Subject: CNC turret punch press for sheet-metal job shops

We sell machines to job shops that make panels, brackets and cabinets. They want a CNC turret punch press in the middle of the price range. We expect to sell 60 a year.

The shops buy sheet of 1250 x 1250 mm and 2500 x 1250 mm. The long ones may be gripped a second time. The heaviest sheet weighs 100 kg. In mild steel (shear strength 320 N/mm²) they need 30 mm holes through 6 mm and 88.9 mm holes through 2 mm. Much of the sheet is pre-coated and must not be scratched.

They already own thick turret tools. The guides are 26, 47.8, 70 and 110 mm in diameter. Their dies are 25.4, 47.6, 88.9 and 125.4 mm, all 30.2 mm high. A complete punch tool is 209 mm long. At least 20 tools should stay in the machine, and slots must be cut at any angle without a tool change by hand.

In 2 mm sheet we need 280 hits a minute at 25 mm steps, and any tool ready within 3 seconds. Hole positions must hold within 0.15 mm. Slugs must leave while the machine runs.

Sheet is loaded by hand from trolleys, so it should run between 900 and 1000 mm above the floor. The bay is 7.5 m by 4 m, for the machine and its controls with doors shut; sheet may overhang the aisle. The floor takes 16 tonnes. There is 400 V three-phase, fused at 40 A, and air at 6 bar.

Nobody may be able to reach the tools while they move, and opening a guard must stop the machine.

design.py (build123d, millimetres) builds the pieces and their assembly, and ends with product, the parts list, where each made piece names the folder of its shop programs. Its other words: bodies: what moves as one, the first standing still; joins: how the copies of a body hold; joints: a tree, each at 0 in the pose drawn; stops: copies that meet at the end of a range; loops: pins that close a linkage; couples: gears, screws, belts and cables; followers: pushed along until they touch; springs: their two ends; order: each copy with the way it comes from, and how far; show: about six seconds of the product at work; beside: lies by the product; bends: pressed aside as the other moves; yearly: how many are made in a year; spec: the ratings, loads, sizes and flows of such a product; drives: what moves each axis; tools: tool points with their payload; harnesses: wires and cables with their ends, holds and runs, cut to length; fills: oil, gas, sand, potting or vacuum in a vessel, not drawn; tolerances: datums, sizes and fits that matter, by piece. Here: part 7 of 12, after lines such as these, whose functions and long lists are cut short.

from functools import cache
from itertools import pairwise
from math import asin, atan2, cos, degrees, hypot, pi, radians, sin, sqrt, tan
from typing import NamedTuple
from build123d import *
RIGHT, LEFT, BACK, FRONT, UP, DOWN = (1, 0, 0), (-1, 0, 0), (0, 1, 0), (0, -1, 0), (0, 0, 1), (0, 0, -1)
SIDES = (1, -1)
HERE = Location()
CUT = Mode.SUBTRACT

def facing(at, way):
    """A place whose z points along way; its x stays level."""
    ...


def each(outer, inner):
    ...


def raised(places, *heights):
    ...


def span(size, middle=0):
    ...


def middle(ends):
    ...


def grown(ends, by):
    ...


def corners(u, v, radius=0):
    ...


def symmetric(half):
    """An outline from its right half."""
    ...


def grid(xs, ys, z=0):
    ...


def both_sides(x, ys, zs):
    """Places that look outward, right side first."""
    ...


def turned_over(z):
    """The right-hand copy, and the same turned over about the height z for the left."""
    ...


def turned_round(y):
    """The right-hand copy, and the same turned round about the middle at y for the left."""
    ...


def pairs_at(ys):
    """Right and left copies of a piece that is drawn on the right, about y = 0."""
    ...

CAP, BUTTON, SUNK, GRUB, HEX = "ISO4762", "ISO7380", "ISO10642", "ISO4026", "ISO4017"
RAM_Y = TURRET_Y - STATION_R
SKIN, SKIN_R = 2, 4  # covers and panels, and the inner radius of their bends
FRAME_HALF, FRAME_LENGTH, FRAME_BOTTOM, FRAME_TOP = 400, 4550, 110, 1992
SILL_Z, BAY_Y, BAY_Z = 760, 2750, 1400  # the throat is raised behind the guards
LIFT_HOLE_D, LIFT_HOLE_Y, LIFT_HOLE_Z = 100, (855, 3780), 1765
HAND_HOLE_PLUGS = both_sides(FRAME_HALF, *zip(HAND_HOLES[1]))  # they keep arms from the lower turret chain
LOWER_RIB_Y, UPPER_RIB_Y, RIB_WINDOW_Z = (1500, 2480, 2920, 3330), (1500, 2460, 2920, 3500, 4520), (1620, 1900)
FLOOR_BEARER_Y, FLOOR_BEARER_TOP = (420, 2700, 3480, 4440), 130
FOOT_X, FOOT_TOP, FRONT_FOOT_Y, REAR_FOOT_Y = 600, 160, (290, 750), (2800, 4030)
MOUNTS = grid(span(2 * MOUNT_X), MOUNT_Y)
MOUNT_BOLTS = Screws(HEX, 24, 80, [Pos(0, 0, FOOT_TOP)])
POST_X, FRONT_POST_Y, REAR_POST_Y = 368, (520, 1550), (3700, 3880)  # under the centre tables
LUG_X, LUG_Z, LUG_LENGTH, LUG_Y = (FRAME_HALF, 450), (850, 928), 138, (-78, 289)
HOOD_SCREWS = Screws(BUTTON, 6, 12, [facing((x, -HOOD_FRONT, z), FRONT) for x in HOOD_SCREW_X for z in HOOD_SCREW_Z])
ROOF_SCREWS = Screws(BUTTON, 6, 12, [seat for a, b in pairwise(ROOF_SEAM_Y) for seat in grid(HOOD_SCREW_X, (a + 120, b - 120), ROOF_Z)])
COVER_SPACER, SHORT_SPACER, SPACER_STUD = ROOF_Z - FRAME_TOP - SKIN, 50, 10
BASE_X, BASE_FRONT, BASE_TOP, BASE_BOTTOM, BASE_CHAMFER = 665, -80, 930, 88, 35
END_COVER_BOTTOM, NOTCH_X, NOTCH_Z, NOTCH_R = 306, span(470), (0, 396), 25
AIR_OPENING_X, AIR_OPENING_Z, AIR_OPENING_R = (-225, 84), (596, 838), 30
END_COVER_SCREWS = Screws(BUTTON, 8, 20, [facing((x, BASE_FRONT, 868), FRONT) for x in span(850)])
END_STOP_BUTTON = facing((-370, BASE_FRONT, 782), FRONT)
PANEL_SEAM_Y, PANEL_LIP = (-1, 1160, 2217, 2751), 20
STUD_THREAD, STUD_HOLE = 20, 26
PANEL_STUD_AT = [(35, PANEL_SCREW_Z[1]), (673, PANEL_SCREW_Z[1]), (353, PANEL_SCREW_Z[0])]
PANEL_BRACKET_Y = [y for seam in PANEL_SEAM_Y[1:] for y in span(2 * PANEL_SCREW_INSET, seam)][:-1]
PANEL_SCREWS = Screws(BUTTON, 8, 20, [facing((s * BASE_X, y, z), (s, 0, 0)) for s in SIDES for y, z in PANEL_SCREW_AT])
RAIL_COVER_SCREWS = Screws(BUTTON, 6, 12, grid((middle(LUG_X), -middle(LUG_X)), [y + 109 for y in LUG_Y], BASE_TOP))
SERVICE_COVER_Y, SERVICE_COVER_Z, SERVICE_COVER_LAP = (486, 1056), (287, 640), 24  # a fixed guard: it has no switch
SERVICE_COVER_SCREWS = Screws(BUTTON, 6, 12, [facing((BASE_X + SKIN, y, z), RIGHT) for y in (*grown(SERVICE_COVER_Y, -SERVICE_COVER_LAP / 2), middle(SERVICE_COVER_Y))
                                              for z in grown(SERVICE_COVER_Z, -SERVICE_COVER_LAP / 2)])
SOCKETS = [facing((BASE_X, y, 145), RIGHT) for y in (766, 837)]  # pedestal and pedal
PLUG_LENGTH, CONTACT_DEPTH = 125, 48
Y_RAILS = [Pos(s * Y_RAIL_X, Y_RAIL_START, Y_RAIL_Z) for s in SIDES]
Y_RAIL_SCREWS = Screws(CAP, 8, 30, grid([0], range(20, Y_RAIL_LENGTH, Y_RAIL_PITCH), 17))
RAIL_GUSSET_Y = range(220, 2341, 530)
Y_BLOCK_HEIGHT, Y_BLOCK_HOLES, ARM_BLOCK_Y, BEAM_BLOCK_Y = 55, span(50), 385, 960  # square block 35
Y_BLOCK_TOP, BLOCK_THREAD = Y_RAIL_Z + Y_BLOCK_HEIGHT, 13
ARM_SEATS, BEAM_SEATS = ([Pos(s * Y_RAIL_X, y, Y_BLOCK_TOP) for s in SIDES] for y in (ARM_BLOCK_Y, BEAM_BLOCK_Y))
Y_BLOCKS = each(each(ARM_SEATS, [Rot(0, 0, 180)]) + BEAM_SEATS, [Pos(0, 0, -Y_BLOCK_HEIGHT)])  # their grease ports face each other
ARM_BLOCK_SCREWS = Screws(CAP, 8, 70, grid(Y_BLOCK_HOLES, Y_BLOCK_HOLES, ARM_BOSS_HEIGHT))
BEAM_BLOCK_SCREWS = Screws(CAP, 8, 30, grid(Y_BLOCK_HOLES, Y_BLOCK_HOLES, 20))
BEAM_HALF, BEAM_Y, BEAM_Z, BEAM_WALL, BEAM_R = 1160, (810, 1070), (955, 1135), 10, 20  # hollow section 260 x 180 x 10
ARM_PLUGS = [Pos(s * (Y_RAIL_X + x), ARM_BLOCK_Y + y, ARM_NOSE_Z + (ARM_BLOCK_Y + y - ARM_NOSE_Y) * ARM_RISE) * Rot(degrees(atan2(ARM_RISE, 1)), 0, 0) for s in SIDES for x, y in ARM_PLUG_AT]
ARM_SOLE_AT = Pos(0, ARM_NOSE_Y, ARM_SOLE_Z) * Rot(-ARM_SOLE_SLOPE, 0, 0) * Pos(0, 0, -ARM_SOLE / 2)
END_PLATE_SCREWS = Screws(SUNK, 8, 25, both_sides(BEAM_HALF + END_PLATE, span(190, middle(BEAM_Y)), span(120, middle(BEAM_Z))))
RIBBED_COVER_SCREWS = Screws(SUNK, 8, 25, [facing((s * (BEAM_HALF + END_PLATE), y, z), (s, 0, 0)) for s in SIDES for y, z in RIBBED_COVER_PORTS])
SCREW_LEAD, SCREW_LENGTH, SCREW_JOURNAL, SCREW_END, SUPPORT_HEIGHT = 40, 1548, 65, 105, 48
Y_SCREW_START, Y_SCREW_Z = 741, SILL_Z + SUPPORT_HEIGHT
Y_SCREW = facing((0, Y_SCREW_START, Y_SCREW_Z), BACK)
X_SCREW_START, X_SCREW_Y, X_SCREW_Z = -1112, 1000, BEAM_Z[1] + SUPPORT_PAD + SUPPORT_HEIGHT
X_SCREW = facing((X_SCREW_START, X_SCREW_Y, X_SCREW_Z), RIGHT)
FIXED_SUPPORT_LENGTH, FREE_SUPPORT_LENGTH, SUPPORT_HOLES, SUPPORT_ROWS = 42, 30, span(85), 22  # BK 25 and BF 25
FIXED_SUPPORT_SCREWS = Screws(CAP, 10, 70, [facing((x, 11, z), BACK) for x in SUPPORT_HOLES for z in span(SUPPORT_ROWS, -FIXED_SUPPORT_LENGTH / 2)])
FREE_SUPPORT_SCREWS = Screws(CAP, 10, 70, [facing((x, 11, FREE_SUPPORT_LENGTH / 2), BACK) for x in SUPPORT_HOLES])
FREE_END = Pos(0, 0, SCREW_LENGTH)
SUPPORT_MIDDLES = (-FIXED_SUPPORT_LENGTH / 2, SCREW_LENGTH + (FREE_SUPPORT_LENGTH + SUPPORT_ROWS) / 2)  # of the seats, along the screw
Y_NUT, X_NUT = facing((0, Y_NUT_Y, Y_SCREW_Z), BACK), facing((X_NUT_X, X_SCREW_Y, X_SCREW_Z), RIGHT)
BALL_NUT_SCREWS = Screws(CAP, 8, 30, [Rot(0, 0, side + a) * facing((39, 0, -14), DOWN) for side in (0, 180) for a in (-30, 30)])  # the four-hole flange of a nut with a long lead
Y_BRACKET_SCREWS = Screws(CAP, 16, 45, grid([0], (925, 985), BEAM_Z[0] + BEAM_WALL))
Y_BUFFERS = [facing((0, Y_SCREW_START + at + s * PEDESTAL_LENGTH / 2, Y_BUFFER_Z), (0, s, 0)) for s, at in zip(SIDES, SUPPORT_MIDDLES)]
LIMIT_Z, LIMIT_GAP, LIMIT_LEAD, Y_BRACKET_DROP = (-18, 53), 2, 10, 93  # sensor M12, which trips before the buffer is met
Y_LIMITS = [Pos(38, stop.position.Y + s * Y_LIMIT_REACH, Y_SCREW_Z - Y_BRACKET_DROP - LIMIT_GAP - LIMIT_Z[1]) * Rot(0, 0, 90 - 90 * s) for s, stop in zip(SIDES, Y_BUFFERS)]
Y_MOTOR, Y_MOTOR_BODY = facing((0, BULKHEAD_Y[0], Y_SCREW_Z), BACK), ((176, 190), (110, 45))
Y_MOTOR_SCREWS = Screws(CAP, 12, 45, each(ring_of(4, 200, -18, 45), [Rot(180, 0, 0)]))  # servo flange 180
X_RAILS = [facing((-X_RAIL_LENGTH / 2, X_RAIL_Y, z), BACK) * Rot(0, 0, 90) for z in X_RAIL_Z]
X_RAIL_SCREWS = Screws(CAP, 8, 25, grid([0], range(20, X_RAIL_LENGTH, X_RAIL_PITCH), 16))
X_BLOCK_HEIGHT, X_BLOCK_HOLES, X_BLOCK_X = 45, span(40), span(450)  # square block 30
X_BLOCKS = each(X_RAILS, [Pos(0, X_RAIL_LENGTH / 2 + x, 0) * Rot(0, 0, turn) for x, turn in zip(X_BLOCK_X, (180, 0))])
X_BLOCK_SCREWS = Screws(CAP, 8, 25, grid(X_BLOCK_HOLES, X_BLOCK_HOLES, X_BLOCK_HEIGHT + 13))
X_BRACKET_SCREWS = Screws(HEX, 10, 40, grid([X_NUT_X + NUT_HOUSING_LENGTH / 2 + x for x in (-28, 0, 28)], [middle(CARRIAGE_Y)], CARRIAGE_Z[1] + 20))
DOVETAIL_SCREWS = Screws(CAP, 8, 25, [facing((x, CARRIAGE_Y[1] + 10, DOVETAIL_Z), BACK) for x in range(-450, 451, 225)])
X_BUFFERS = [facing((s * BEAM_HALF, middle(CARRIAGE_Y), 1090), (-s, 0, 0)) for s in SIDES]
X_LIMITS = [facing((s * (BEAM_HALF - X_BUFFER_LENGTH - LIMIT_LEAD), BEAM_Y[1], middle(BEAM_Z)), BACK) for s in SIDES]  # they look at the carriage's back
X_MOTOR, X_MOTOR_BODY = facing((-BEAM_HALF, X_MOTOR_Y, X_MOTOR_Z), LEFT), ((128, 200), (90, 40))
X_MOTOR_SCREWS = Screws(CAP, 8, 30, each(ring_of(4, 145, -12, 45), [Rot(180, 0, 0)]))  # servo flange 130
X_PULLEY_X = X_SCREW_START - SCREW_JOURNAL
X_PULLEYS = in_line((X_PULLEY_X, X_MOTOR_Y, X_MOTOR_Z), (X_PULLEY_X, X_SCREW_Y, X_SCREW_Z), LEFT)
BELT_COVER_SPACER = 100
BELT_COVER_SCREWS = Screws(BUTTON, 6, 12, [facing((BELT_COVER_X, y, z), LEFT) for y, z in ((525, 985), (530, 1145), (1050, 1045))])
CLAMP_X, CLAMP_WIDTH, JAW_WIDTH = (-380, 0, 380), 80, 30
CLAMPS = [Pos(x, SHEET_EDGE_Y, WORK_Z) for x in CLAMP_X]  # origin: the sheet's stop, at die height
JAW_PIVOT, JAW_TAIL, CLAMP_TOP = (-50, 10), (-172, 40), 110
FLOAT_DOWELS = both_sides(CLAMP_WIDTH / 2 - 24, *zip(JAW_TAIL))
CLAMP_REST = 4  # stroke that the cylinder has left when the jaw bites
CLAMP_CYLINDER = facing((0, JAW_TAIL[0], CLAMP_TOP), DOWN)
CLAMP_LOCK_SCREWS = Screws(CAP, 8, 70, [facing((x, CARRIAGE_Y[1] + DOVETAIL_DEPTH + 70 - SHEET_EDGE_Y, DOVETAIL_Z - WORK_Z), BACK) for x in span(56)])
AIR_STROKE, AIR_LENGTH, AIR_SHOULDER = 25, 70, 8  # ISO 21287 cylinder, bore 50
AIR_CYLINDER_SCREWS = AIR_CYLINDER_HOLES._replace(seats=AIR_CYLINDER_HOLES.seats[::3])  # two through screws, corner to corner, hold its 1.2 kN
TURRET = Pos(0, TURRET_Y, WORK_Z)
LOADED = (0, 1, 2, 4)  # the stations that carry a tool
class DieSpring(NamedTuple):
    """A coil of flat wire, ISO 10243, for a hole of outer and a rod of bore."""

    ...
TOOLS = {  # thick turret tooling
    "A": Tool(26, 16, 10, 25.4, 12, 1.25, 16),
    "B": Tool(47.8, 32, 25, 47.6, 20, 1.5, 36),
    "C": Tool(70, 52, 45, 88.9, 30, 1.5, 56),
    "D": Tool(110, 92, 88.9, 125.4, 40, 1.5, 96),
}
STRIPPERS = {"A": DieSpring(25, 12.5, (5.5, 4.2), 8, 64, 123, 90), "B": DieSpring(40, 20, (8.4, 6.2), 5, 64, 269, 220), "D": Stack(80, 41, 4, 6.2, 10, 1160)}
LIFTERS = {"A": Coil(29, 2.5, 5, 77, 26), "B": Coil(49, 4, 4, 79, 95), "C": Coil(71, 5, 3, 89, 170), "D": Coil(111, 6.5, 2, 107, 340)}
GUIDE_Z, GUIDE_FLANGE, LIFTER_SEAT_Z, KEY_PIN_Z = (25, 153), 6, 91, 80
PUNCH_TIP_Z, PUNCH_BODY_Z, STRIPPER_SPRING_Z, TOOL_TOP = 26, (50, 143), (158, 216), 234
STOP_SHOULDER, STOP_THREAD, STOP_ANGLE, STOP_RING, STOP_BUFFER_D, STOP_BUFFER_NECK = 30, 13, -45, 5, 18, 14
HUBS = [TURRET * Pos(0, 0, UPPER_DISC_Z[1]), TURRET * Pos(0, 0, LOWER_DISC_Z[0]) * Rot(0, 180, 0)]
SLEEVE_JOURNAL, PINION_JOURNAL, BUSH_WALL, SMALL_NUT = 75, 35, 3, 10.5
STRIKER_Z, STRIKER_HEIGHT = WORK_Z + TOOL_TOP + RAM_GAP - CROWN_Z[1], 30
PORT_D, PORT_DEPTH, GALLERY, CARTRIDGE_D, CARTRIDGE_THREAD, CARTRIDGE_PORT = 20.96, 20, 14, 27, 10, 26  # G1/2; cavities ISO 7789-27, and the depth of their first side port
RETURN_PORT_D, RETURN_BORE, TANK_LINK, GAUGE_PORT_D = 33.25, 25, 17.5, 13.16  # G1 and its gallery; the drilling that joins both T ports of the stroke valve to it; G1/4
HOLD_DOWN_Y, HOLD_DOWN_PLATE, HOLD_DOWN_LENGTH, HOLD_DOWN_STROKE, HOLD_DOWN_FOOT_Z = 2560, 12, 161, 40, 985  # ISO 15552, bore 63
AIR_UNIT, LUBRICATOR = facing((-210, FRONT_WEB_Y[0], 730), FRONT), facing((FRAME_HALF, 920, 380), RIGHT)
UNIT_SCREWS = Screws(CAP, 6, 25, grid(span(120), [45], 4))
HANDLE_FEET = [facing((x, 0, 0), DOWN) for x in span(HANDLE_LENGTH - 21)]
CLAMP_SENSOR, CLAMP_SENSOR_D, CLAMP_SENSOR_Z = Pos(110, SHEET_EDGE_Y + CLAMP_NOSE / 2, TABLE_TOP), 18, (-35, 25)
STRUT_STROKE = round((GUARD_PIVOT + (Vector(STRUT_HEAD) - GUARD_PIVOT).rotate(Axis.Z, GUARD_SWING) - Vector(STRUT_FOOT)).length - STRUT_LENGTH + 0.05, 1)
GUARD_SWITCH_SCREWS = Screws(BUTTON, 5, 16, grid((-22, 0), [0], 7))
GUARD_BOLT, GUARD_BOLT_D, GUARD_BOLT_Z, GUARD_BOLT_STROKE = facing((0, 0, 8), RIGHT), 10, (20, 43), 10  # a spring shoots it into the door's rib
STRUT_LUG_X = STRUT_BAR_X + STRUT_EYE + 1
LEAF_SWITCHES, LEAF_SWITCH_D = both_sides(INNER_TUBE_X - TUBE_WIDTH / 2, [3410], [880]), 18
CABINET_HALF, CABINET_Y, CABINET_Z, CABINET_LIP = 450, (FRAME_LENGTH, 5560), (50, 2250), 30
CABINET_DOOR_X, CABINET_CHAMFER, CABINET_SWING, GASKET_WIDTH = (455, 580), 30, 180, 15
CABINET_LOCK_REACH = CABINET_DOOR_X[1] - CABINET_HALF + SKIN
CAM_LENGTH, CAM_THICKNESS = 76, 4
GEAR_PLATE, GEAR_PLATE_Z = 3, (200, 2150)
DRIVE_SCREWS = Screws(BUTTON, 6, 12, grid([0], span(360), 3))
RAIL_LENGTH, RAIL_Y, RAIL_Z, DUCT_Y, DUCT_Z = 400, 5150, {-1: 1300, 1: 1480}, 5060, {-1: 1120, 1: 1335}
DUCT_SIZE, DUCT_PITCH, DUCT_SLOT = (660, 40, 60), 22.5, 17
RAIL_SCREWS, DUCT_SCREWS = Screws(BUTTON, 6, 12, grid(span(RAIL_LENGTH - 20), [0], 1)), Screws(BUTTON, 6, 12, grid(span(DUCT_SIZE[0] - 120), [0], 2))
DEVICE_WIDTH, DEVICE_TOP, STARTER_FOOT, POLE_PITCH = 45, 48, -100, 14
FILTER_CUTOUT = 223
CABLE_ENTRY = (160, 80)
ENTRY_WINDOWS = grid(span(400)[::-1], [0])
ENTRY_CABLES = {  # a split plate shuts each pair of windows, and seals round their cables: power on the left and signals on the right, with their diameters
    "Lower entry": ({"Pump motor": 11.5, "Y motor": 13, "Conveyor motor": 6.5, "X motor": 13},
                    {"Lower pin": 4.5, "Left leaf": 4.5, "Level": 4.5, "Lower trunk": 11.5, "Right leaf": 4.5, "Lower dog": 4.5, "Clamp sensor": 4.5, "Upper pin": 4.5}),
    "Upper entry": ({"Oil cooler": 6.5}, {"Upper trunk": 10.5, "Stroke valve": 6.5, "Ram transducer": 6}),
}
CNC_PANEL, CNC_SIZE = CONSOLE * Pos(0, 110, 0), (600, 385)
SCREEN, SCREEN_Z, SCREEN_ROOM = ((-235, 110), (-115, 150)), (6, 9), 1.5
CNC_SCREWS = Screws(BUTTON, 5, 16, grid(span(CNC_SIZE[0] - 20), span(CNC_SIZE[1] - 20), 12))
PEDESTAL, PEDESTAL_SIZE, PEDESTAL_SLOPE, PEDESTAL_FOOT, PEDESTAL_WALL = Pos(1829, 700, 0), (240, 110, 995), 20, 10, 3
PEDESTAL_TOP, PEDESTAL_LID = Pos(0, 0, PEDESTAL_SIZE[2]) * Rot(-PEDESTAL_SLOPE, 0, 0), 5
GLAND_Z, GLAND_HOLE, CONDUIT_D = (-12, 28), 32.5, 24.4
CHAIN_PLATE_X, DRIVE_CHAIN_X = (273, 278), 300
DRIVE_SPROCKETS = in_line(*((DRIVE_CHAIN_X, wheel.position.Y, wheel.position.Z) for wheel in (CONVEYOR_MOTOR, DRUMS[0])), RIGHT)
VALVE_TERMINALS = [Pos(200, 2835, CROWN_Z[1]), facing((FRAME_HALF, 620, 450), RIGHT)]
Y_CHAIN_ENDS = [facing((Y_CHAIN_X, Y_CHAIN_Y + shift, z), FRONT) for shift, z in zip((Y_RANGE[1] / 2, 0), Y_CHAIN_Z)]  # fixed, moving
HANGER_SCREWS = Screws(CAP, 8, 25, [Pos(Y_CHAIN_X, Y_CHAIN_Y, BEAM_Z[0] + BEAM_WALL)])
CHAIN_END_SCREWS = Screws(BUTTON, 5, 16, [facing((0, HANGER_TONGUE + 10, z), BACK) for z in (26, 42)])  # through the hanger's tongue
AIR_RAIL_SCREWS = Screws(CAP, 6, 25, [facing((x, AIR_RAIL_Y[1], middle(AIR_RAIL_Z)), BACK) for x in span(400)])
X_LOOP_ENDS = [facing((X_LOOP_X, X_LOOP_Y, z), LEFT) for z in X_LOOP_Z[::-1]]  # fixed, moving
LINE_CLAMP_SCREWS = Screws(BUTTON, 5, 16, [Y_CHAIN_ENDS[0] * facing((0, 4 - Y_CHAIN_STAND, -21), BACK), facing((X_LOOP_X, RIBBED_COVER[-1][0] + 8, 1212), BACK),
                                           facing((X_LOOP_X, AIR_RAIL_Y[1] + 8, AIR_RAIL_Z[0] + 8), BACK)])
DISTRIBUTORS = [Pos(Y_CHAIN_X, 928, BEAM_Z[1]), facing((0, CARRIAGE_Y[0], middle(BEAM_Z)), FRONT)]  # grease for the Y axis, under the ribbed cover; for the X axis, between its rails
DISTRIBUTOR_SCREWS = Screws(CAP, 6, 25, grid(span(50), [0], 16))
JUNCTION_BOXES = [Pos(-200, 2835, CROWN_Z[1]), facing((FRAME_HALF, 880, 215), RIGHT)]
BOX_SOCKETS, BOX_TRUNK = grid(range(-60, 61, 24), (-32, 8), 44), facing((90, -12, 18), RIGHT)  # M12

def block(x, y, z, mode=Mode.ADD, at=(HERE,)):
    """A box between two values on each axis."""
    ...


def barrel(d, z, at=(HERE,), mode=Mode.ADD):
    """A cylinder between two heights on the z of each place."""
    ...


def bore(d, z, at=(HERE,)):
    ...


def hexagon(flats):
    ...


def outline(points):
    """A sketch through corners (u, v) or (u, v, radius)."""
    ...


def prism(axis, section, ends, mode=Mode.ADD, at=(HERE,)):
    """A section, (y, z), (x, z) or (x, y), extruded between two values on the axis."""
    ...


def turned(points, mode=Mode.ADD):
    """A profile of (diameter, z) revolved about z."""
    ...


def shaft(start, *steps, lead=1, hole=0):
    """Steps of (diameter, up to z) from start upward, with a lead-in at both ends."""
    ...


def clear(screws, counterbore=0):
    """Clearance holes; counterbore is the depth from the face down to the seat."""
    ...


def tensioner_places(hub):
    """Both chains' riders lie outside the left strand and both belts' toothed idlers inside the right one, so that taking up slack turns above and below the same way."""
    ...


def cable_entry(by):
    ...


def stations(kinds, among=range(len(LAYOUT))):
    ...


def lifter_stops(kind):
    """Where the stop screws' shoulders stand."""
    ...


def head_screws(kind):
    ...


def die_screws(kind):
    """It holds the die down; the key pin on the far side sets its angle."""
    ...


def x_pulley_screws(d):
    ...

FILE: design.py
def edge_trim(x, z, radius):
    """A U section with a steel core, whose lips pinch the rim of an opening in the base end cover."""
    def edge(by):
        return outline(corners(grown(x, by), grown(z, by), radius + by))

    sheet = (BASE_FRONT, BASE_FRONT + SKIN)
    prism("y", edge(7) - edge(-2), grown(sheet, 2))
    prism("y", edge(9) - edge(0), grown(sheet, -0.2), CUT)


def make_edge_trim():
    with BuildPart() as part:
        edge_trim(AIR_OPENING_X, AIR_OPENING_Z, AIR_OPENING_R)
    return part.part


def make_notch_trim():
    with BuildPart() as part:
        edge_trim(NOTCH_X, NOTCH_Z, NOTCH_R)
        split(bisect_by=Plane.XY.offset(END_COVER_BOTTOM))
    return part.part


def make_cabinet_gasket():
    with BuildPart() as part:
        for inset, mode in ((0, Mode.ADD), (-GASKET_WIDTH, CUT)):
            prism("x", corners(grown(CABINET_Y, inset), grown(CABINET_Z, inset), 3), (CABINET_HALF, CABINET_DOOR_X[0] + 2), mode)
    return part.part


def make_lock_barrel():
    with BuildPart() as part:
        shaft(-18, (22, 0), (28, 4), hole=12.1)
    return part.part


def lock_spindle(reach):
    shaft(-reach, (15, -18.05), (12, 4.05), (17, 7), lead=0.5)
    block(span(9), span(9), (-reach - CAM_THICKNESS + 0.2, -reach))
    bore(6, (-reach - CAM_THICKNESS, 6 - reach))


def make_cabinet_lock_spindle():
    with BuildPart() as part:
        lock_spindle(CABINET_LOCK_REACH)
        block(span(3), span(12), (4.5, 7), CUT)
    return part.part


def make_lock_cam():
    with BuildPart() as part:
        prism("z", corners((-CAM_LENGTH, 11), span(20), 6), (-CAM_THICKNESS, 0))
        block(span(9.05), span(9.05), span(20), CUT)
        for s in SIDES:
            prism("x", [(s * 3, 0), (s * 10, 0), (s * 10, -2.5)], (-CAM_LENGTH, -30), CUT)  # ramps that draw the door in
        shaft(-CAM_THICKNESS - 1, (14, -CAM_THICKNESS), (6, CAM_THICKNESS), lead=0.3)
        prism("z", hexagon(10), (-CAM_THICKNESS - 5, -CAM_THICKNESS - 1))
    return part.part


def panel_device(*steps):
    """A 22 mm device: contact block and thread behind z = 0, steps of (diameter, up to z) before it."""
    shaft(-CONTACT_DEPTH, (20, -18), (22, 0), *steps)


def make_stop_button():
    with BuildPart() as part:
        panel_device((30, 30), (38, 52))
    return part.part


def make_palm_button():
    with BuildPart() as part:
        panel_device((30, 22), (38, 42))
    return part.part


def make_push_button():
    with BuildPart() as part:
        panel_device((29, 10), (23, 14))
    return part.part


def make_selector():
    with BuildPart() as part:
        panel_device((29, 14))
        block(span(28), span(9), (13, 32))
    return part.part


def make_socket():
    with BuildPart() as part:
        shaft(-18, (22, 0), (26, 18))
        prism("z", corners(span(40), span(40), 5), (0, 4))
    return part.part


def make_plug():
    with BuildPart() as part:
        turned([(26, 6), (36, 6), (36, 34), (32, 36), (32, 75), (27, 78), (23, PLUG_LENGTH), (0, PLUG_LENGTH), (0, 18), (26, 18)])
    return part.part


def make_cable_gland():
    with BuildPart() as part:
        shaft(GLAND_Z[0], (32, 0), (35, GLAND_Z[1]))
        prism("z", hexagon(38), (0, 6))
        bore(CONDUIT_D, GLAND_Z)
    return part.part


def make_cnc_panel():
    width, height = CNC_SIZE
    with BuildPart() as part:
        prism("z", corners(span(width), span(height), 5), (0, 12))
        block(span(width - 42), span(height - 42), (-50, 0))
        block(*(grown(side, SCREEN_ROOM) for side in SCREEN), (SCREEN_Z[0], 12), CUT)
        block(span(20), span(18), (12, 15), at=grid(range(150, 271, 30), range(-135, 136, 30)) + grid(range(-220, 101, 40), [-155]))
        bore(6, (-CNC_SCREWS.length, 0), CNC_SCREWS.seats)
    return part.part


def make_cnc_screen():
    """The display's window, which comes bonded into the panel."""
    with BuildPart() as part:
        block(*SCREEN, SCREEN_Z)
    return part.part


def wall_unit(width, depth):
    with BuildPart() as part:
        block(span(width), span(380), (0, 3))
        block(span(width), span(330), (3, depth))
        block(span(width - 40), span(6), (depth - 2, depth), CUT, grid([0], range(60, 141, 16)))
        clear(DRIVE_SCREWS)
    return part.part


def make_servo_drive():
    return wall_unit(130, 250)


def make_controller():
    return wall_unit(380, 170)


def make_din_rail():
    with BuildPart() as part:
        prism("x", symmetric([(13.5, 0), (13.5, 6.5), (17.5, 6.5), (17.5, 7.5), (12.5, 7.5), (12.5, 1)]), span(RAIL_LENGTH))
        clear(RAIL_SCREWS)
    return part.part


def rail_device(width, y, depth):
    """A housing whose foot snaps behind the flanges of a DIN rail 35 x 7.5."""
    block(span(width), y, (7.5, depth))
    for s in SIDES:
        prism("x", [(s * y, z) for y, z in ((17.5, 7.5), (17.5, 6.5), (16.9, 6.5), (17.5, 4.5), (19, 4.5), (19, 7.5))], span(width))


def breaker(foot):
    """Three poles, with the busbar's spring sockets on top and the knob in front."""
    rail_device(DEVICE_WIDTH - 0.4, (foot, DEVICE_TOP), 75)
    block(span(DEVICE_WIDTH - 0.4), span(45), (75, 92))
    barrel(30, (92, 97))
    block(span(7), span(30), (97, 107))
    bore(4, (-10, 0), [facing((k * POLE_PITCH, DEVICE_TOP, 55), BACK) for k in (-1, 0, 1)])


def make_supply_breaker():
    with BuildPart() as part:
        breaker(-DEVICE_TOP)
    return part.part


def make_starter(depth):
    """The contactor hangs under its breaker."""
    with BuildPart() as part:
        breaker(STARTER_FOOT)
        block(span(DEVICE_WIDTH - 0.4), (STARTER_FOOT, STARTER_FOOT + 55), (75, depth))
    return part.part


def make_busbar():
    poles = [facing((n * DEVICE_WIDTH + k * POLE_PITCH, DEVICE_TOP, 55), BACK) for n in range(-2, 3) for k in (-1, 0, 1)]
    with BuildPart() as part:
        block(span(5 * DEVICE_WIDTH), (DEVICE_TOP, DEVICE_TOP + 14), (42, 68))
        block(span(DEVICE_WIDTH, -2 * DEVICE_WIDTH), (DEVICE_TOP, DEVICE_TOP + 40), (42, 68))  # infeed terminal
        barrel(4.04, (-9, 0), poles)
    return part.part


def make_power_supply():
    with BuildPart() as part:
        rail_device(2 * DEVICE_WIDTH, span(124), 125)
        block(span(60), span(4), (123, 125), CUT, grid([0], range(-10, 51, 10)))
    return part.part


def make_safety_relay():
    with BuildPart() as part:
        rail_device(DEVICE_WIDTH + 10, span(100), 85)
        block(span(DEVICE_WIDTH + 10), span(56), (85, 120))
    return part.part


def make_terminal_strip():
    with BuildPart() as part:
        rail_device(72, span(56), 50)
        bore(4, (42, 50), grid(range(-33, 34, 6), span(32)))
    return part.part


def make_fuse_strip():
    with BuildPart() as part:
        add(make_terminal_strip())
        block(span(5), span(24), (50, 62), at=grid(range(-27, 0, 6), [0]))  # fuse carriers
    return part.part

def make_wiring_duct():
    length, width, depth = DUCT_SIZE
    count = int(length / 2 / DUCT_PITCH)
    with BuildPart() as part:
        prism("x", symmetric([(width / 2, 0), (width / 2, depth - 2), (width / 2 + 0.6, depth - 2), (width / 2, depth), (width / 2 - 1.5, depth), (width / 2 - 1.5, 2)]), span(length))
        block(span(DUCT_SLOT), span(2 * width), (8, depth), CUT, grid([k * DUCT_PITCH for k in range(-count, count + 1)], [0]))
        clear(DUCT_SCREWS)
    return part.part


def make_duct_lid():
    length, width, depth = DUCT_SIZE
    section = [(0.6, 0), (0.6, -2), (0, -2), (0.6, -5), (2, -5), (2, 1.5)]
    with BuildPart() as part:
        prism("x", symmetric([(width / 2 + y, depth + z) for y, z in section]), span(length))
    return part.part


def make_main_switch():
    with BuildPart() as part:
        block(span(60), span(80), (-85, -20))
        barrel(30, (-20, -12))
        bore(22, (-22, 0))
        bore(23, (-22, -19))
    return part.part


def make_main_switch_handle():
    with BuildPart() as part:
        turned([(0, -22), (21, -22), (22.4, -19), (22, -19), (22, 0), (64, 0), (64, 10), (50, 16), (0, 16)])
        block(span(14), span(60), (10, 36))
    return part.part


def make_wall_filter(depth):
    """A louvred frame with its mat; it snaps into the wall. A fan behind it makes it deeper."""
    half = FILTER_CUTOUT / 2 - 0.1
    with BuildPart() as part:
        prism("z", corners(span(255), span(255), 6), (0, 8))
        prism("z", corners(span(2 * half), span(2 * half), 4), (-25, 0))
        barrel(190, (-depth, 0))
        for s in SIDES:
            prism("x", [(s * half, -SKIN), (s * (half + 0.7), -SKIN), (s * half, -8)], span(120))
        block(span(210), span(9), (2, 8), CUT, grid([0], range(-96, 97, 16)))
    return part.part


def entry_holes(name):
    """Each cable's place in the plate, and its diameter."""
    return {line: (window * Pos(((len(cables) - 1) / 2 - k) * (CABLE_ENTRY[0] - 16) / len(cables), 0), d)
            for window, cables in zip(ENTRY_WINDOWS, ENTRY_CABLES[name]) for k, (line, d) in enumerate(cables.items())}


def make_entry_plate(name):
    z = (-SKIN - 2, 12)
    with BuildPart() as part:
        prism("z", cable_entry(5), z, at=ENTRY_WINDOWS)
        prism("z", outline(cable_entry(7)) - outline(cable_entry(0)), (-SKIN, 0), CUT, ENTRY_WINDOWS)
        block(span(2 * ENTRY_WINDOWS[0].position.X), span(CABLE_ENTRY[1] + 10), (0, z[1]))
        for hole, d in entry_holes(name).values():
            bore(d, z, [hole])
    return part.part


def make_plate_grommet():
    with BuildPart() as part:
        shaft(-GEAR_PLATE - 5, (42, -GEAR_PLATE), (40, 0), (46, 4), hole=32)
    return part.part


def make_junction_box():
    with BuildPart() as part:
        block(span(150), (-50, 56), (0, 4))
        prism("z", corners(span(150), (-50, 26), 5), (4, 34))
        barrel(14, (-10, 0), BOX_SOCKETS)
        barrel(22, (-15, 0), [BOX_TRUNK])
        clear(UNIT_SCREWS)
    return part.part


def make_limit_switch():
    with BuildPart() as part:
        shaft(LIMIT_Z[0], (12, LIMIT_Z[1]), lead=0.5)
        prism("z", hexagon(17), (0, 4))  # its lock nut
    return part.part


def make_clamp_sensor():
    with BuildPart() as part:
        shaft(CLAMP_SENSOR_Z[0], (CLAMP_SENSOR_D, CLAMP_SENSOR_Z[1]), lead=0.5)
        prism("z", hexagon(24), (0, 4))  # its lock nut
    return part.part


def make_guard_switch():
    with BuildPart() as part:
        prism("z", corners((-32, 32), span(22), 3), (0, 16))
        block((-32, 10), span(22), (0, 34))  # solenoid and contacts
        bore(GUARD_BOLT_D + 0.1, (GUARD_BOLT_Z[0] - GUARD_BOLT_STROKE, GUARD_BOLT_Z[1]), [GUARD_BOLT])
        bore(GUARD_BOLT_D + 2.1, (GUARD_BOLT_Z[0] - GUARD_BOLT_STROKE, GUARD_BOLT_Z[0] + 2), [GUARD_BOLT])
        clear(GUARD_SWITCH_SCREWS, counterbore=27)
    return part.part


def make_guard_bolt():
    with BuildPart() as part:
        shaft(GUARD_BOLT_Z[0], (GUARD_BOLT_D + 2, GUARD_BOLT_Z[0] + 2), (GUARD_BOLT_D, GUARD_BOLT_Z[1]))
    return part.part


def make_leaf_switch():
    """Its origin lies on the table tube's inner face."""
    with BuildPart() as part:
        shaft(-16, (LEAF_SWITCH_D, STRUT_LUG_X - LEAF_SWITCHES[0].position.X - 3), lead=0.5)
        prism("z", hexagon(24), (-4, 0))  # its lock nut
    return part.part


def make_foot_switch():
    """The hood's closed end is at the origin; the foot comes from -y."""
    with BuildPart() as part:
        prism("y", symmetric([(70, 0), (78, 60), (78, 150, 6)]), (-260, 0))
        prism("y", symmetric([(66, 8), (74, 60), (74, 146, 4)]), (-260, -5), CUT)
        prism("x", [(-220, 8), (-5, 8), (-5, 60), (-70, 60), (-220, 30)], span(80))
    return part.part


# ---------------------------------------------------------------- Parts list

BLUE, PALE, GREY, BLACK = "#1673b9 paint", "#d4d4cf paint", "#a9b7bf paint", "#1b1b1d paint"
BRIGHT, BLACKED, ZINC, DARK_PLASTIC, RUBBER = "steel", "blackened steel", "zinc steel", "#161618 plastic", "black rubber"
S355, S235, DC01, C45, ALLOY = "structural steel S355", "mild steel S235", "steel DC01", "steel C45", "alloy steel 42CrMo4"
CASE_STEEL, TOOL_STEEL, STAINLESS = "case-hardening steel 16MnCr5", "tool steel D2", "stainless steel 304"
SCREW_NAMES = {CAP: "Cap screw", BUTTON: "Button screw", SUNK: "Countersunk screw", GRUB: "Set screw", HEX: "Hexagon bolt"}
LOCKED = ((CAP, 6, 25), (CAP, 6, 40), (CAP, 16, 45), (BUTTON, 5, 16), (BUTTON, 6, 12), (BUTTON, 8, 20))  # bought with a locking patch: their grip is too short to keep its preload under the ram's blows


class Item(NamedTuple):
    """One use of a piece. Uses that share a piece name it; otherwise it is named after its use."""

    places: list
    facts: dict
    piece: str = ""


def made(material, finish, places=(HERE,), **facts):
    return Item(places, {"material": material, "finish": finish, **facts})


def bought(name, grams, finish, places=(HERE,), material="steel", piece="", **facts):
    return Item(places, {"bought": name, "grams": grams, "material": material, "finish": finish, **facts}, piece)


def screwed(screws, places=(HERE,), finish=BLACKED):
    size = f"M{screws.d}x{screws.length}"
    return Item(screws.on(places).seats, {"bought": f"{screws.standard} {size}", "finish": finish}, f"{SCREW_NAMES[screws.standard]} {size}{', thread lock' * (screws[:3] in LOCKED)}")


def thread(male, d, pitch, z, at=(HERE,)):
    return [{"male": male, "d": d, "pitch": pitch, "from": spot(place, z[0]), "to": spot(place, z[1])} for place in at]


def spot(place, z=0):
    return [round(v, 3) for v in (place * Pos(0, 0, z)).position]


def behind(places, depth):
    """Places of the nuts at the back of a panel."""
    return each(places, [Pos(0, 0, -depth) * Rot(180, 0, 0)])


def apart(x, ys=(0,), z=0):
    return grid((x, -x), ys, z)


def tooled(kinds, offset=HERE):
    return [TURRET * place * offset for place in stations(kinds, LOADED)]


def indexed(offset=HERE):
    return [TURRET * place * offset for place in stations("I")]


def on_hubs(*places):
    return each(HUBS, places)


def hinges(name, places, turn, fixed=None):
    hinge = "weld-on butt hinge 60 x 38"
    return {name: bought(hinge, 55, BLUE, fixed or places, piece="Hinge fixed leaf"), f"{name} leaf": bought(hinge, 35, BLUE, each(places, [Rot(0, 0, turn)]), piece="Hinge moving leaf")}


def motor(name, rating, grams, places, shaft_places=None, finish=BLACK, **more):
    return {name: bought(rating, grams[0], finish, places, **more), f"{name} shaft": bought(rating, grams[1], BRIGHT, shaft_places or places)}


def air_cylinders(name, places, out):
    rating = "air cylinder ISO 21287, bore 50, stroke 25, with reed switches"
    return {f"{name} cylinder": bought(rating, 450, "aluminium", places, "aluminium", "Air cylinder"),
            f"{name} rod": bought(rating, 150, "chrome", raised(places, out), piece="Air cylinder rod", threads=thread(True, 12, 1.25, (AIR_SHOULDER, AIR_SHOULDER + 22))),
            f"{name} cylinder screw": screwed(AIR_CYLINDER_SCREWS, places)}


def screw_drive(axis, place, turning, nut):
    screw, fixed, free = "ball screw 40 x 40, 1683 long, with flanged nut", "screw support BK 25, angular contact pair", "screw support BF 25"
    return {f"{axis} screw": bought(screw, 14500, BRIGHT, [turning], piece="Ball screw", threads=thread(True, 25, 1.5, (-FIXED_SUPPORT_LENGTH + 3, -SCREW_JOURNAL))),
            f"{axis} nut": bought(screw, 1700, BRIGHT, [nut], piece="Ball nut"),
            f"{axis} nut screw": screwed(BALL_NUT_SCREWS, [nut]),
            f"{axis} fixed support": bought(fixed, 2000, BLACKED, [place], piece="Fixed support"),
            f"{axis} fixed race": bought(fixed, 300, BRIGHT, [place], piece="Fixed support race"),
            f"{axis} fixed support screw": screwed(FIXED_SUPPORT_SCREWS, [place]),
            f"{axis} free support": bought(free, 1300, BLACKED, [place * FREE_END], piece="Free support"),
            f"{axis} free race": bought(free, 150, BRIGHT, [place * FREE_END], piece="Free support race"),
            f"{axis} free support screw": screwed(FREE_SUPPORT_SCREWS, [place * FREE_END]),
            f"{axis} locknut": bought("locknut M25 x 1.5 with locking screw", 65, BLACKED, behind([place], FIXED_SUPPORT_LENGTH), piece="Screw locknut", threads=thread(False, 25, 1.5, (0, 14))),
            f"{axis} screw key": bought("key DIN 6885 A 6 x 6 x 28", 8, BRIGHT, [turning], piece="Screw key")}


def timing_pulley(name, d, places):
    screws = x_pulley_screws(d)
    return {name: bought(f"timing pulley 30-8M-30, keyed bore {d}", 1050, BLACKED, places, threads=thread(False, 6, 1, (12, -9.5), screws.seats)), f"{name} screw": screwed(screws, places)}


def ball_bearings(name, number, places):
    return {f"{name} {ring}": Item(places, {"bought": f"BEARING {number}"}, f"Bearing {number} {ring}") for ring in ("inner", "outer")}


def brushes(grams, places=(HERE,)):
    return bought("brush table panel, 12 base, 19 tufts, cut to size", grams, DARK_PLASTIC, places, "PP bristles")


def spacers(length, places):
    return bought(f"hexagon spacer M6 x {length}, male and female", round(0.65 * length), ZINC, places, piece=f"Spacer M6x{length}",
                  threads=thread(False, 6, 1, (-SKIN, -16)) + thread(True, 6, 1, (-SKIN - length, -SKIN - length - SPACER_STUD)))


def oil_gauges(places):
    return bought("glycerine-filled pressure gauge 50, 400 bar, with snubber, G1/4 at the back", 190, "stainless steel", places, piece="Oil gauge", threads=thread(True, GAUGE_PORT_D, 1.337, (0, -10)))


def small_locknuts(places):
    return bought("locknut KMFE 6, M30 x 1.5, with locking screw in its face", 66, BLACKED, places, piece="Small locknut", threads=thread(False, 30, 1.5, (0, SMALL_NUT)))


def handles(places):
    return bought("bow handle 200, tapped M6", 200, BLACK, places, "aluminium", "Handle", threads=thread(False, 6, 1, (0, -30), HANDLE_FEET))


def panel_devices(name, grams, finish, places, material="PA6", piece=""):
    return bought(name, grams, finish, places, material, piece, threads=thread(True, 22, 1.5, (0, -12)))


def stop_button(place):
    return panel_devices("emergency stop button 22 mm, 2 NC, 24 V", 70, "#c01a1e plastic", [place], piece="Stop button")


def push_buttons(places):
    return panel_devices("push button 22 mm, 24 V", 35, "#c8c8c4 plastic", places, piece="Push button")


def switchgear(name, grams, places, material="PA6"):
    return bought(name, grams, "#8d8f91 plastic", places, material)


def panel_nuts(places, depth=SKIN):
    return bought("panel nut M22 x 1.5", 10, ZINC, behind(places, depth), piece="Panel nut", threads=thread(False, 22, 1.5, (0, 5)))


def glands(name, places, wall=SKIN):
    return {f"{name} gland": bought("conduit gland M32 x 1.5", 22, DARK_PLASTIC, places, "PA6", "Cable gland", threads=thread(True, 32, 1.5, (0, GLAND_Z[0]))),
            f"{name} gland nut": bought("gland nut M32 x 1.5", 3, DARK_PLASTIC, behind(places, wall), "PA6", "Gland nut", threads=thread(False, 32, 1.5, (0, 6)))}


def lock(name, places, reach):
    what = "quarter-turn lock"
    return {f"{name} lock": panel_devices(what, 40, BLACKED, places, "zinc", "Lock barrel"),
            f"{name} lock spindle": bought(what, 90, BLACKED, places, threads=thread(False, 6, 1, (-reach - CAM_THICKNESS + 0.2, 6 - reach))),
            f"{name} lock nut": panel_nuts(places),
            f"{name} lock cam": bought("cam 76 for a quarter-turn lock, with captive screw M6", 54, ZINC, raised(places, -reach), piece="Lock cam", threads=thread(True, 6, 1, span(2 * CAM_THICKNESS)))}


def coils(spring, places):
    return bought(f"compression spring, wire {spring.wire}, bore {spring.bore}, {spring.turns} turns, free length {spring.free}", spring.grams, ZINC, places, "spring steel")


def strippers(spring, places):
    if isinstance(spring, DieSpring):
        return bought(f"die spring ISO 10243, heavy load, hole {spring.outer}, rod {spring.bore}, free length {spring.free}, {spring.rate} N/mm", spring.grams, "#b3261e paint", places, "spring steel")
    name = f"stack of {spring.discs} disc springs DIN 2093, {spring.outer} x {spring.bore} x {spring.thickness}, free length {spring.discs * spring.height:.1f}"
    return bought(name, spring.grams, BLACKED, places, "spring steel")


def cartridges(name, grams, place):
    return bought(f"{name}, cartridge M27 x 2", grams, ZINC, [place], threads=thread(True, CARTRIDGE_D, 2, (0, -CARTRIDGE_THREAD)))


def o_rings(size, place):
    return Item([place], {"bought": f"ORING {size[0]}x{size[1]}", "material": "rubber NBR", "finish": RUBBER})


def station_items(kind):
    """Index stations take the collars, heads and springs of size B."""
    tool, sized = TOOLS[kind], tooled(kind + "I" * (kind == "B"))
    guide_thread, stem_thread = thread(False, tool.collar, 1, (GUIDE_Z[1], PUNCH_BODY_Z[1])), thread(True, tool.stem, tool.pitch, (TOOL_TOP - 2, STRIPPER_SPRING_Z[1] - 6))
    items = {f"Die {kind}": made(TOOL_STEEL, BRIGHT, tooled(kind)),
             f"Die screw {kind}": screwed(die_screws(kind), sized),
             f"Guide {kind}": made(ALLOY, BRIGHT, tooled(kind), threads=guide_thread),
             f"Punch {kind}": made(TOOL_STEEL, BRIGHT, tooled(kind), threads=stem_thread),
             f"Collar {kind}": made(ALLOY, BLACKED, sized, threads=thread(True, tool.collar, 1, (GUIDE_Z[1] - 2, PUNCH_BODY_Z[1]))),
             f"Punch head {kind}": made(ALLOY, BLACKED, sized, threads=thread(False, tool.stem, tool.pitch, (STRIPPER_SPRING_Z[1], TOOL_TOP))),
             f"Head screw {kind}": screwed(head_screws(kind), sized),
             f"Stripper spring {kind}": strippers(STRIPPERS[kind], sized),
             f"Lifter spring {kind}": coils(LIFTERS[kind], sized),
             f"Stop ring {kind}": made("wear steel 450 HB", BLACKED, sized),
             f"Stop buffer {kind}": bought(f"grommet buffer {STOP_BUFFER_D} x 10 x {STOP_SHOULDER}, 90 Shore A", 6, "#b98a2e plastic", each(sized, lifter_stops(kind)), "rubber PU", "Stop buffer"),
             f"Stop screw {kind}": bought(f"shoulder screw 10 x {STOP_SHOULDER}, M8", 32, BLACKED, each(sized, lifter_stops(kind)), piece="Stop screw", threads=thread(True, 8, 1.25, (0, -STOP_THREAD)))}
    if kind == "B":
        items |= {"Slot guide": made(ALLOY, BRIGHT, tooled("I"), threads=guide_thread), "Slot punch": made(TOOL_STEEL, BRIGHT, tooled("I"), threads=stem_thread), "Slot die": made(TOOL_STEEL, BRIGHT, tooled("I"))}
    return items


TAPER, DRUM_UNIT, GAS_SPRING = "taper roller bearing 32020", "adjustable flange bearing UCFA 204", f"gas spring 600 N, stroke {STRUT_STROKE:.0f}"
DOG_CYLINDER, HOLD_DOWN_CYLINDER = "rotating air cylinder, bore 32, stroke 14, spring return, swivel inlet with reed switches for in and out", "air cylinder ISO 15552, bore 63, stroke 40, with reed switches"
Y_CHAIN = "energy chain 26 x 26, radius 115, with end brackets"
X_CHAIN, PLUNGER = "energy chain 24 x 12, radius 48, with end brackets and strain reliefs", "spring plunger 12 with hardened cone, 120 N, stroke 3"
HEAD_DRUM, ROD_THREAD = raised(DRIVE_SPROCKETS[1:], -DRIVE_CHAIN_X), HOLD_DOWN_PLATE + HOLD_DOWN_LENGTH + 37
RAM_FOOT = STRIKER_Z + STRIKER_HEIGHT
RIDERS, IDLERS = zip(*map(tensioner_places, HUBS))
GUARD_LOCK = "solenoid guard lock, locked by its spring, 2 safety contacts for shut and locked, 24 V 6 W, with lead"
PEDESTAL_DESK, PORT_THREAD = PEDESTAL * PEDESTAL_TOP, thread(True, PORT_D, 1.814, (0, -14))
IDLER, ISOLATOR = "tensioner arm 100 with idler pulley 24-8M on ball bearings", "main switch, 3 poles, 400 V 40 A, padlockable handle, 22 mm fixing"

ITEMS = {
    # Frame
    "Right side plate": made(S355, BLUE),
    "Left side plate": made(S355, BLUE),
    "Deck": made(S355, BLUE),
    "Crown plate": made(S355, BLUE),
    "Front web": made(S355, BLUE),
    "Motor bulkhead": made(S355, BLUE),
    "Lower rib": made(S355, BLUE, grid([0], LOWER_RIB_Y)),
    "Upper rib": made(S355, BLUE, grid([0], UPPER_RIB_Y)),
    "Floor bearer": made(S235, BLUE, grid([0], FLOOR_BEARER_Y)),
    "Front foot plate": made(S235, BLUE, turned_over(middle((FRAME_BOTTOM, FOOT_TOP)))),
    "Rear foot plate": made(S235, BLUE, turned_over(middle((FRAME_BOTTOM, FOOT_TOP)))),
    "Rail gusset": made(S235, BLUE, pairs_at(RAIL_GUSSET_Y)),
    "Rail bearer": made(S355, BLUE, Y_RAILS),
    "Screw pedestal": made(S235, BLUE, grid([0], [Y_SCREW_START + at for at in SUPPORT_MIDDLES])),
    "Switch bracket": made(S235, BLUE, Y_LIMITS),
    "Table post": made(S235, BLUE, apart(POST_X, (*FRONT_POST_Y, HOLD_DOWN_Y, *REAR_POST_Y), SILL_Z)),
    "Panel stud": made(S235, ZINC, [facing((s * BASE_X, y, z), (s, 0, 0)) for s in SIDES for y, z in PANEL_STUD_AT], threads=thread(True, 12, 1.75, (FRAME_HALF - BASE_X, FRAME_HALF - BASE_X - STUD_THREAD))),
    "Panel bracket": made(S235, BLUE, pairs_at(PANEL_BRACKET_Y)),
    "Cover lug": made(S235, BLUE, apart(middle(LUG_X), LUG_Y)),
    "Cable tray": made(DC01, BLUE),
    "Slug chute": made(S235, BLUE, [Pos(0, RAM_Y)]),
    "Levelling mount": bought("wedge levelling mount 160 x 240, 60 kN", 18000, BLACK, MOUNTS, "cast iron", threads=thread(False, 24, 3, (FRAME_BOTTOM, FRAME_BOTTOM - 40))),
    "Mount bolt": screwed(MOUNT_BOLTS, MOUNTS),
    "Lift hole plug": bought("hole plug 100", 28, "#4a4a48 plastic", both_sides(FRAME_HALF, LIFT_HOLE_Y, [LIFT_HOLE_Z]), "LDPE"),
    "Hand hole plug": bought("hole plug 180", 70, "#1673b9 plastic", HAND_HOLE_PLUGS, "LDPE"),
    # Hoods and base covers
    "End hood": made(DC01, PALE),
    "End hood brow": made(DC01, PALE),
    "End hood top": made(DC01, PALE),
    "Front roof cover": made(DC01, PALE),
    "Middle roof cover": made(DC01, PALE),
    "Rear roof cover": made(DC01, PALE),
    "Ram hood": made(DC01, PALE),
    "Ram hood nose": made(DC01, PALE),
    "Hood spacer": spacers(COVER_SPACER, HOOD_SCREWS.seats),
    "Hood screw": screwed(HOOD_SCREWS),
    "Roof spacer": spacers(COVER_SPACER, ROOF_SCREWS.seats),
    "Roof screw": screwed(ROOF_SCREWS),
    "Base end cover": made(DC01, BLUE),
    "End cover top": made(DC01, BLUE),
    "End cover screw": screwed(END_COVER_SCREWS),
    "Edge trim": bought("clip-on edge trim for 2 mm sheet, 1050 long", 55, RUBBER, material="rubber EPDM"),
    "Notch trim": bought("clip-on edge trim for 2 mm sheet, 630 long", 33, RUBBER, material="rubber EPDM"),
    "End stop button": stop_button(END_STOP_BUTTON),
    "End stop nut": panel_nuts([END_STOP_BUTTON]),
    "Right front panel": made(DC01, BLUE),
    "Left front panel": made(DC01, BLUE),
    "Middle panel": made(DC01, BLUE, turned_round(middle(PANEL_SEAM_Y[1:3]))),
    "Rear panel": made(DC01, BLUE, turned_round(middle(PANEL_SEAM_Y[2:]))),
    "Panel screw": screwed(PANEL_SCREWS),
    "Rail cover": made(DC01, BLUE, turned_over(BASE_TOP - SKIN / 2)),
    "Rail cover screw": screwed(RAIL_COVER_SCREWS),
    "Service cover": made(DC01, BLUE),
    "Service cover screw": screwed(SERVICE_COVER_SCREWS),
    "Service cover strip": made(S235, BLUE, raised([HERE], *grown(SERVICE_COVER_Z, -SERVICE_COVER_LAP / 2))),
    "Socket": panel_devices("panel socket M23, 12 pins, 24 V", 70, "nickel", SOCKETS, "brass"),
    "Socket nut": panel_nuts(SOCKETS),
    "Plug": bought("cable plug M23, 12 pins, with boot", 140, DARK_PLASTIC, SOCKETS, "PA6"),
    "Air unit": bought("air service unit G1/2, 10 bar: dump valve 24 V, filter, regulator, pressure switch set to 5 bar, oiler", 2500, "#55585c paint", [AIR_UNIT], "aluminium"),
    "Lubricator": bought("central grease pump 24 V 20 W, 1 litre", 3000, "#55585c paint", [LUBRICATOR], "aluminium"),
    "Valve terminal": bought("air valve terminal, four 5/2 valves, 24 V 6 W", 1100, "#55585c paint", VALVE_TERMINALS, "aluminium"),
    "Junction box": bought("junction box, twelve M12 sockets, 24 V, with trunk cable", 480, DARK_PLASTIC, JUNCTION_BOXES, "PA6"),
    "Unit screw": screwed(UNIT_SCREWS, [AIR_UNIT, LUBRICATOR, *VALVE_TERMINALS, *JUNCTION_BOXES]),
    # Y axis and beam
    "Y rail": bought("profile rail 35 x 2200", 13900, BRIGHT, Y_RAILS),
    "Y rail screw": screwed(Y_RAIL_SCREWS, Y_RAILS),
    "Y block": bought("square guide block 35", 1450, BLACKED, Y_BLOCKS, threads=thread(False, 8, 1.25, (0, -BLOCK_THREAD), grid(Y_BLOCK_HOLES, Y_BLOCK_HOLES, Y_BLOCK_HEIGHT))),
    **screw_drive("Y", Y_SCREW, Y_SCREW, Y_NUT),
    **motor("Y motor", "servo motor, flange 180, 400 V 4400 W, 28 N m, absolute encoder", (17000, 900), [Y_MOTOR]),
    "Y motor screw": screwed(Y_MOTOR_SCREWS, [Y_MOTOR]),
    "Y coupling": bought("backlash-free jaw coupling 80, keyed bores 35 and 20", 1100, "aluminium", [Y_MOTOR], "aluminium"),
    "Y buffer": bought("buffer 40 x 65, stud M8", 120, RUBBER, Y_BUFFERS, threads=thread(True, 8, 1.25, (0, -10))),
    **{f"{axis} limit switch": bought("inductive limit switch M12 x 1, 24 V, range 4, with lock nut and lead", 30, "nickel", places, "brass", "Limit switch", threads=thread(True, 12, 1, (0, LIMIT_Z[0])))
       for axis, places in (("Y", Y_LIMITS), ("X", X_LIMITS))},
    "Y nut bracket": made(C45, BLACKED, [Y_NUT]),
    "Y bracket screw": screwed(Y_BRACKET_SCREWS),
    "Beam tube": made(S355, GREY),
    "Beam bulkhead": made(S235, GREY, turned_round(middle(BEAM_Y))),
    "Beam pad": made(S235, GREY, BEAM_SEATS),
    "X rail pad": made(S235, GREY, X_RAILS),
    "Support pad": made(S235, GREY, grid([X_SCREW_START + at for at in SUPPORT_MIDDLES], [X_SCREW_Y], BEAM_Z[1])),
    "Right arm": made(S235, GREY),
    "Left arm": made(S235, GREY),
    "Arm sole": made(S235, GREY, each([ARM_SOLE_AT], turned_over(0))),
    "Arm boss": made(S235, GREY, ARM_SEATS),
    "Arm block screw": screwed(ARM_BLOCK_SCREWS, ARM_SEATS),
    "Arm plug": bought("domed hole plug 24", 3, DARK_PLASTIC, ARM_PLUGS, "LDPE"),
    "Beam block screw": screwed(BEAM_BLOCK_SCREWS, BEAM_SEATS),
    "Right end plate": made(S235, BLACK),
    "Motor end plate": made(S235, BLACK),
    "End plate screw": screwed(END_PLATE_SCREWS),
    "Ribbed cover": made("aluminium 6063-T6", "aluminium"),
    "Ribbed cover screw": screwed(RIBBED_COVER_SCREWS),
    "Chain hanger": made(S235, BLACKED, Y_CHAIN_ENDS[1:]),
    "Hanger screw": screwed(HANGER_SCREWS),
    "Y energy chain": bought(Y_CHAIN, 585, DARK_PLASTIC, Y_CHAIN_ENDS[:1], "PA6"),
    "Y chain end": bought(Y_CHAIN, 60, DARK_PLASTIC, Y_CHAIN_ENDS[1:], "PA6", threads=thread(False, 5, 0.8, (-10, -18.4), CHAIN_END_SCREWS.seats)),
    "Chain end screw": screwed(CHAIN_END_SCREWS, Y_CHAIN_ENDS[1:]),
    "X energy chain": bought(X_CHAIN, 100, DARK_PLASTIC, X_LOOP_ENDS[:1], "PA6"),
    "X chain end": bought(X_CHAIN, 95, DARK_PLASTIC, X_LOOP_ENDS[1:], "PA6"),
    "Line clamp screw": screwed(LINE_CLAMP_SCREWS),
    "Grease distributor": bought("progressive grease distributor, five outlets, for tube 4", 400, ZINC, DISTRIBUTORS),
    "Distributor screw": screwed(DISTRIBUTOR_SCREWS, DISTRIBUTORS),
    # X axis and clamps
    "Air rail": bought("air distributor profile 20 x 17, two channels, self-sealing sockets, twin pilot-operated check valve", 850, "aluminium", material="aluminium", threads=thread(False, 5, 0.8, (-8, -16.8), LINE_CLAMP_SCREWS.seats[2:])),
    "Air rail screw": screwed(AIR_RAIL_SCREWS),
    "X rail": bought("profile rail 30 x 1880", 8400, BRIGHT, X_RAILS),
    "X rail screw": screwed(X_RAIL_SCREWS, X_RAILS),
    "X block": bought("square guide block 30", 880, BLACKED, X_BLOCKS, threads=thread(False, 8, 1.25, (0, -BLOCK_THREAD), grid(X_BLOCK_HOLES, X_BLOCK_HOLES, X_BLOCK_HEIGHT))),
    "X block screw": screwed(X_BLOCK_SCREWS, X_BLOCKS),

    **screw_drive("X", X_SCREW, X_PULLEYS[1] * Rot(0, 180, 0) * Pos(0, 0, SCREW_JOURNAL), X_NUT),
    **motor("X motor", "servo motor, flange 130, 400 V 3100 W, 15 N m, absolute encoder", (11700, 310), [X_MOTOR], raised(X_PULLEYS[:1], X_PULLEY_X + BEAM_HALF)),
    "X motor screw": screwed(X_MOTOR_SCREWS, [X_MOTOR]),
    "Motor nut plate": made(S235, ZINC, [X_MOTOR]),
    **timing_pulley("X motor pulley", 22, X_PULLEYS[:1]),
    **timing_pulley("X screw pulley", 20, X_PULLEYS[1:]),
    "X belt": bought("timing belt 1040-8M-30", 180, RUBBER, X_PULLEYS[:1], "rubber CR"),
    "X buffer": bought("buffer 25 x 20, stud M8", 30, RUBBER, X_BUFFERS, threads=thread(True, 8, 1.25, (0, -10))),
    "Belt cover": made(DC01, GREY),
    "Belt cover spacer": spacers(BELT_COVER_SPACER, BELT_COVER_SCREWS.seats),
    "Belt cover screw": screwed(BELT_COVER_SCREWS),
    "Carriage": made(C45, BLACKED),
    "X nut bracket": made(C45, BLACKED, [X_NUT]),
    "X bracket screw": screwed(X_BRACKET_SCREWS),
    "Dovetail bar": made(C45, BRIGHT),
    "Dovetail screw": screwed(DOVETAIL_SCREWS),
    "Clamp body": made(ALLOY, BLACKED, CLAMPS),
    "Lower jaw": made(ALLOY, BLACKED, CLAMPS),
    "Float dowel": Item(each(CLAMPS, FLOAT_DOWELS), {"bought": "ISO2338 8x24"}, "Dowel"),
    "Clamp jaw": made(ALLOY, BLACKED, CLAMPS),
    "Jaw pin": Item(each(CLAMPS, [facing((-CLAMP_WIDTH / 2, *JAW_PIVOT), RIGHT)]), {"bought": "ISO2338 8x80"}),
    **air_cylinders("Clamp", each(CLAMPS, [CLAMP_CYLINDER]), CLAMP_REST),
    "Rod fork": bought("rod fork ISO 8140, M12 x 1.25, with clip pin", 155, ZINC, raised(each(CLAMPS, [CLAMP_CYLINDER]), CLAMP_REST + AIR_SHOULDER), threads=thread(False, 12, 1.25, (0, 26))),
    "Clamp lock screw": screwed(CLAMP_LOCK_SCREWS, CLAMPS),
    "Clamp sensor": bought("inductive sensor M18 x 1, 24 V, range 12, with lock nut and lead", 70, "nickel", [CLAMP_SENSOR], "brass", threads=thread(True, CLAMP_SENSOR_D, 1, (0, CLAMP_SENSOR_Z[0]))),
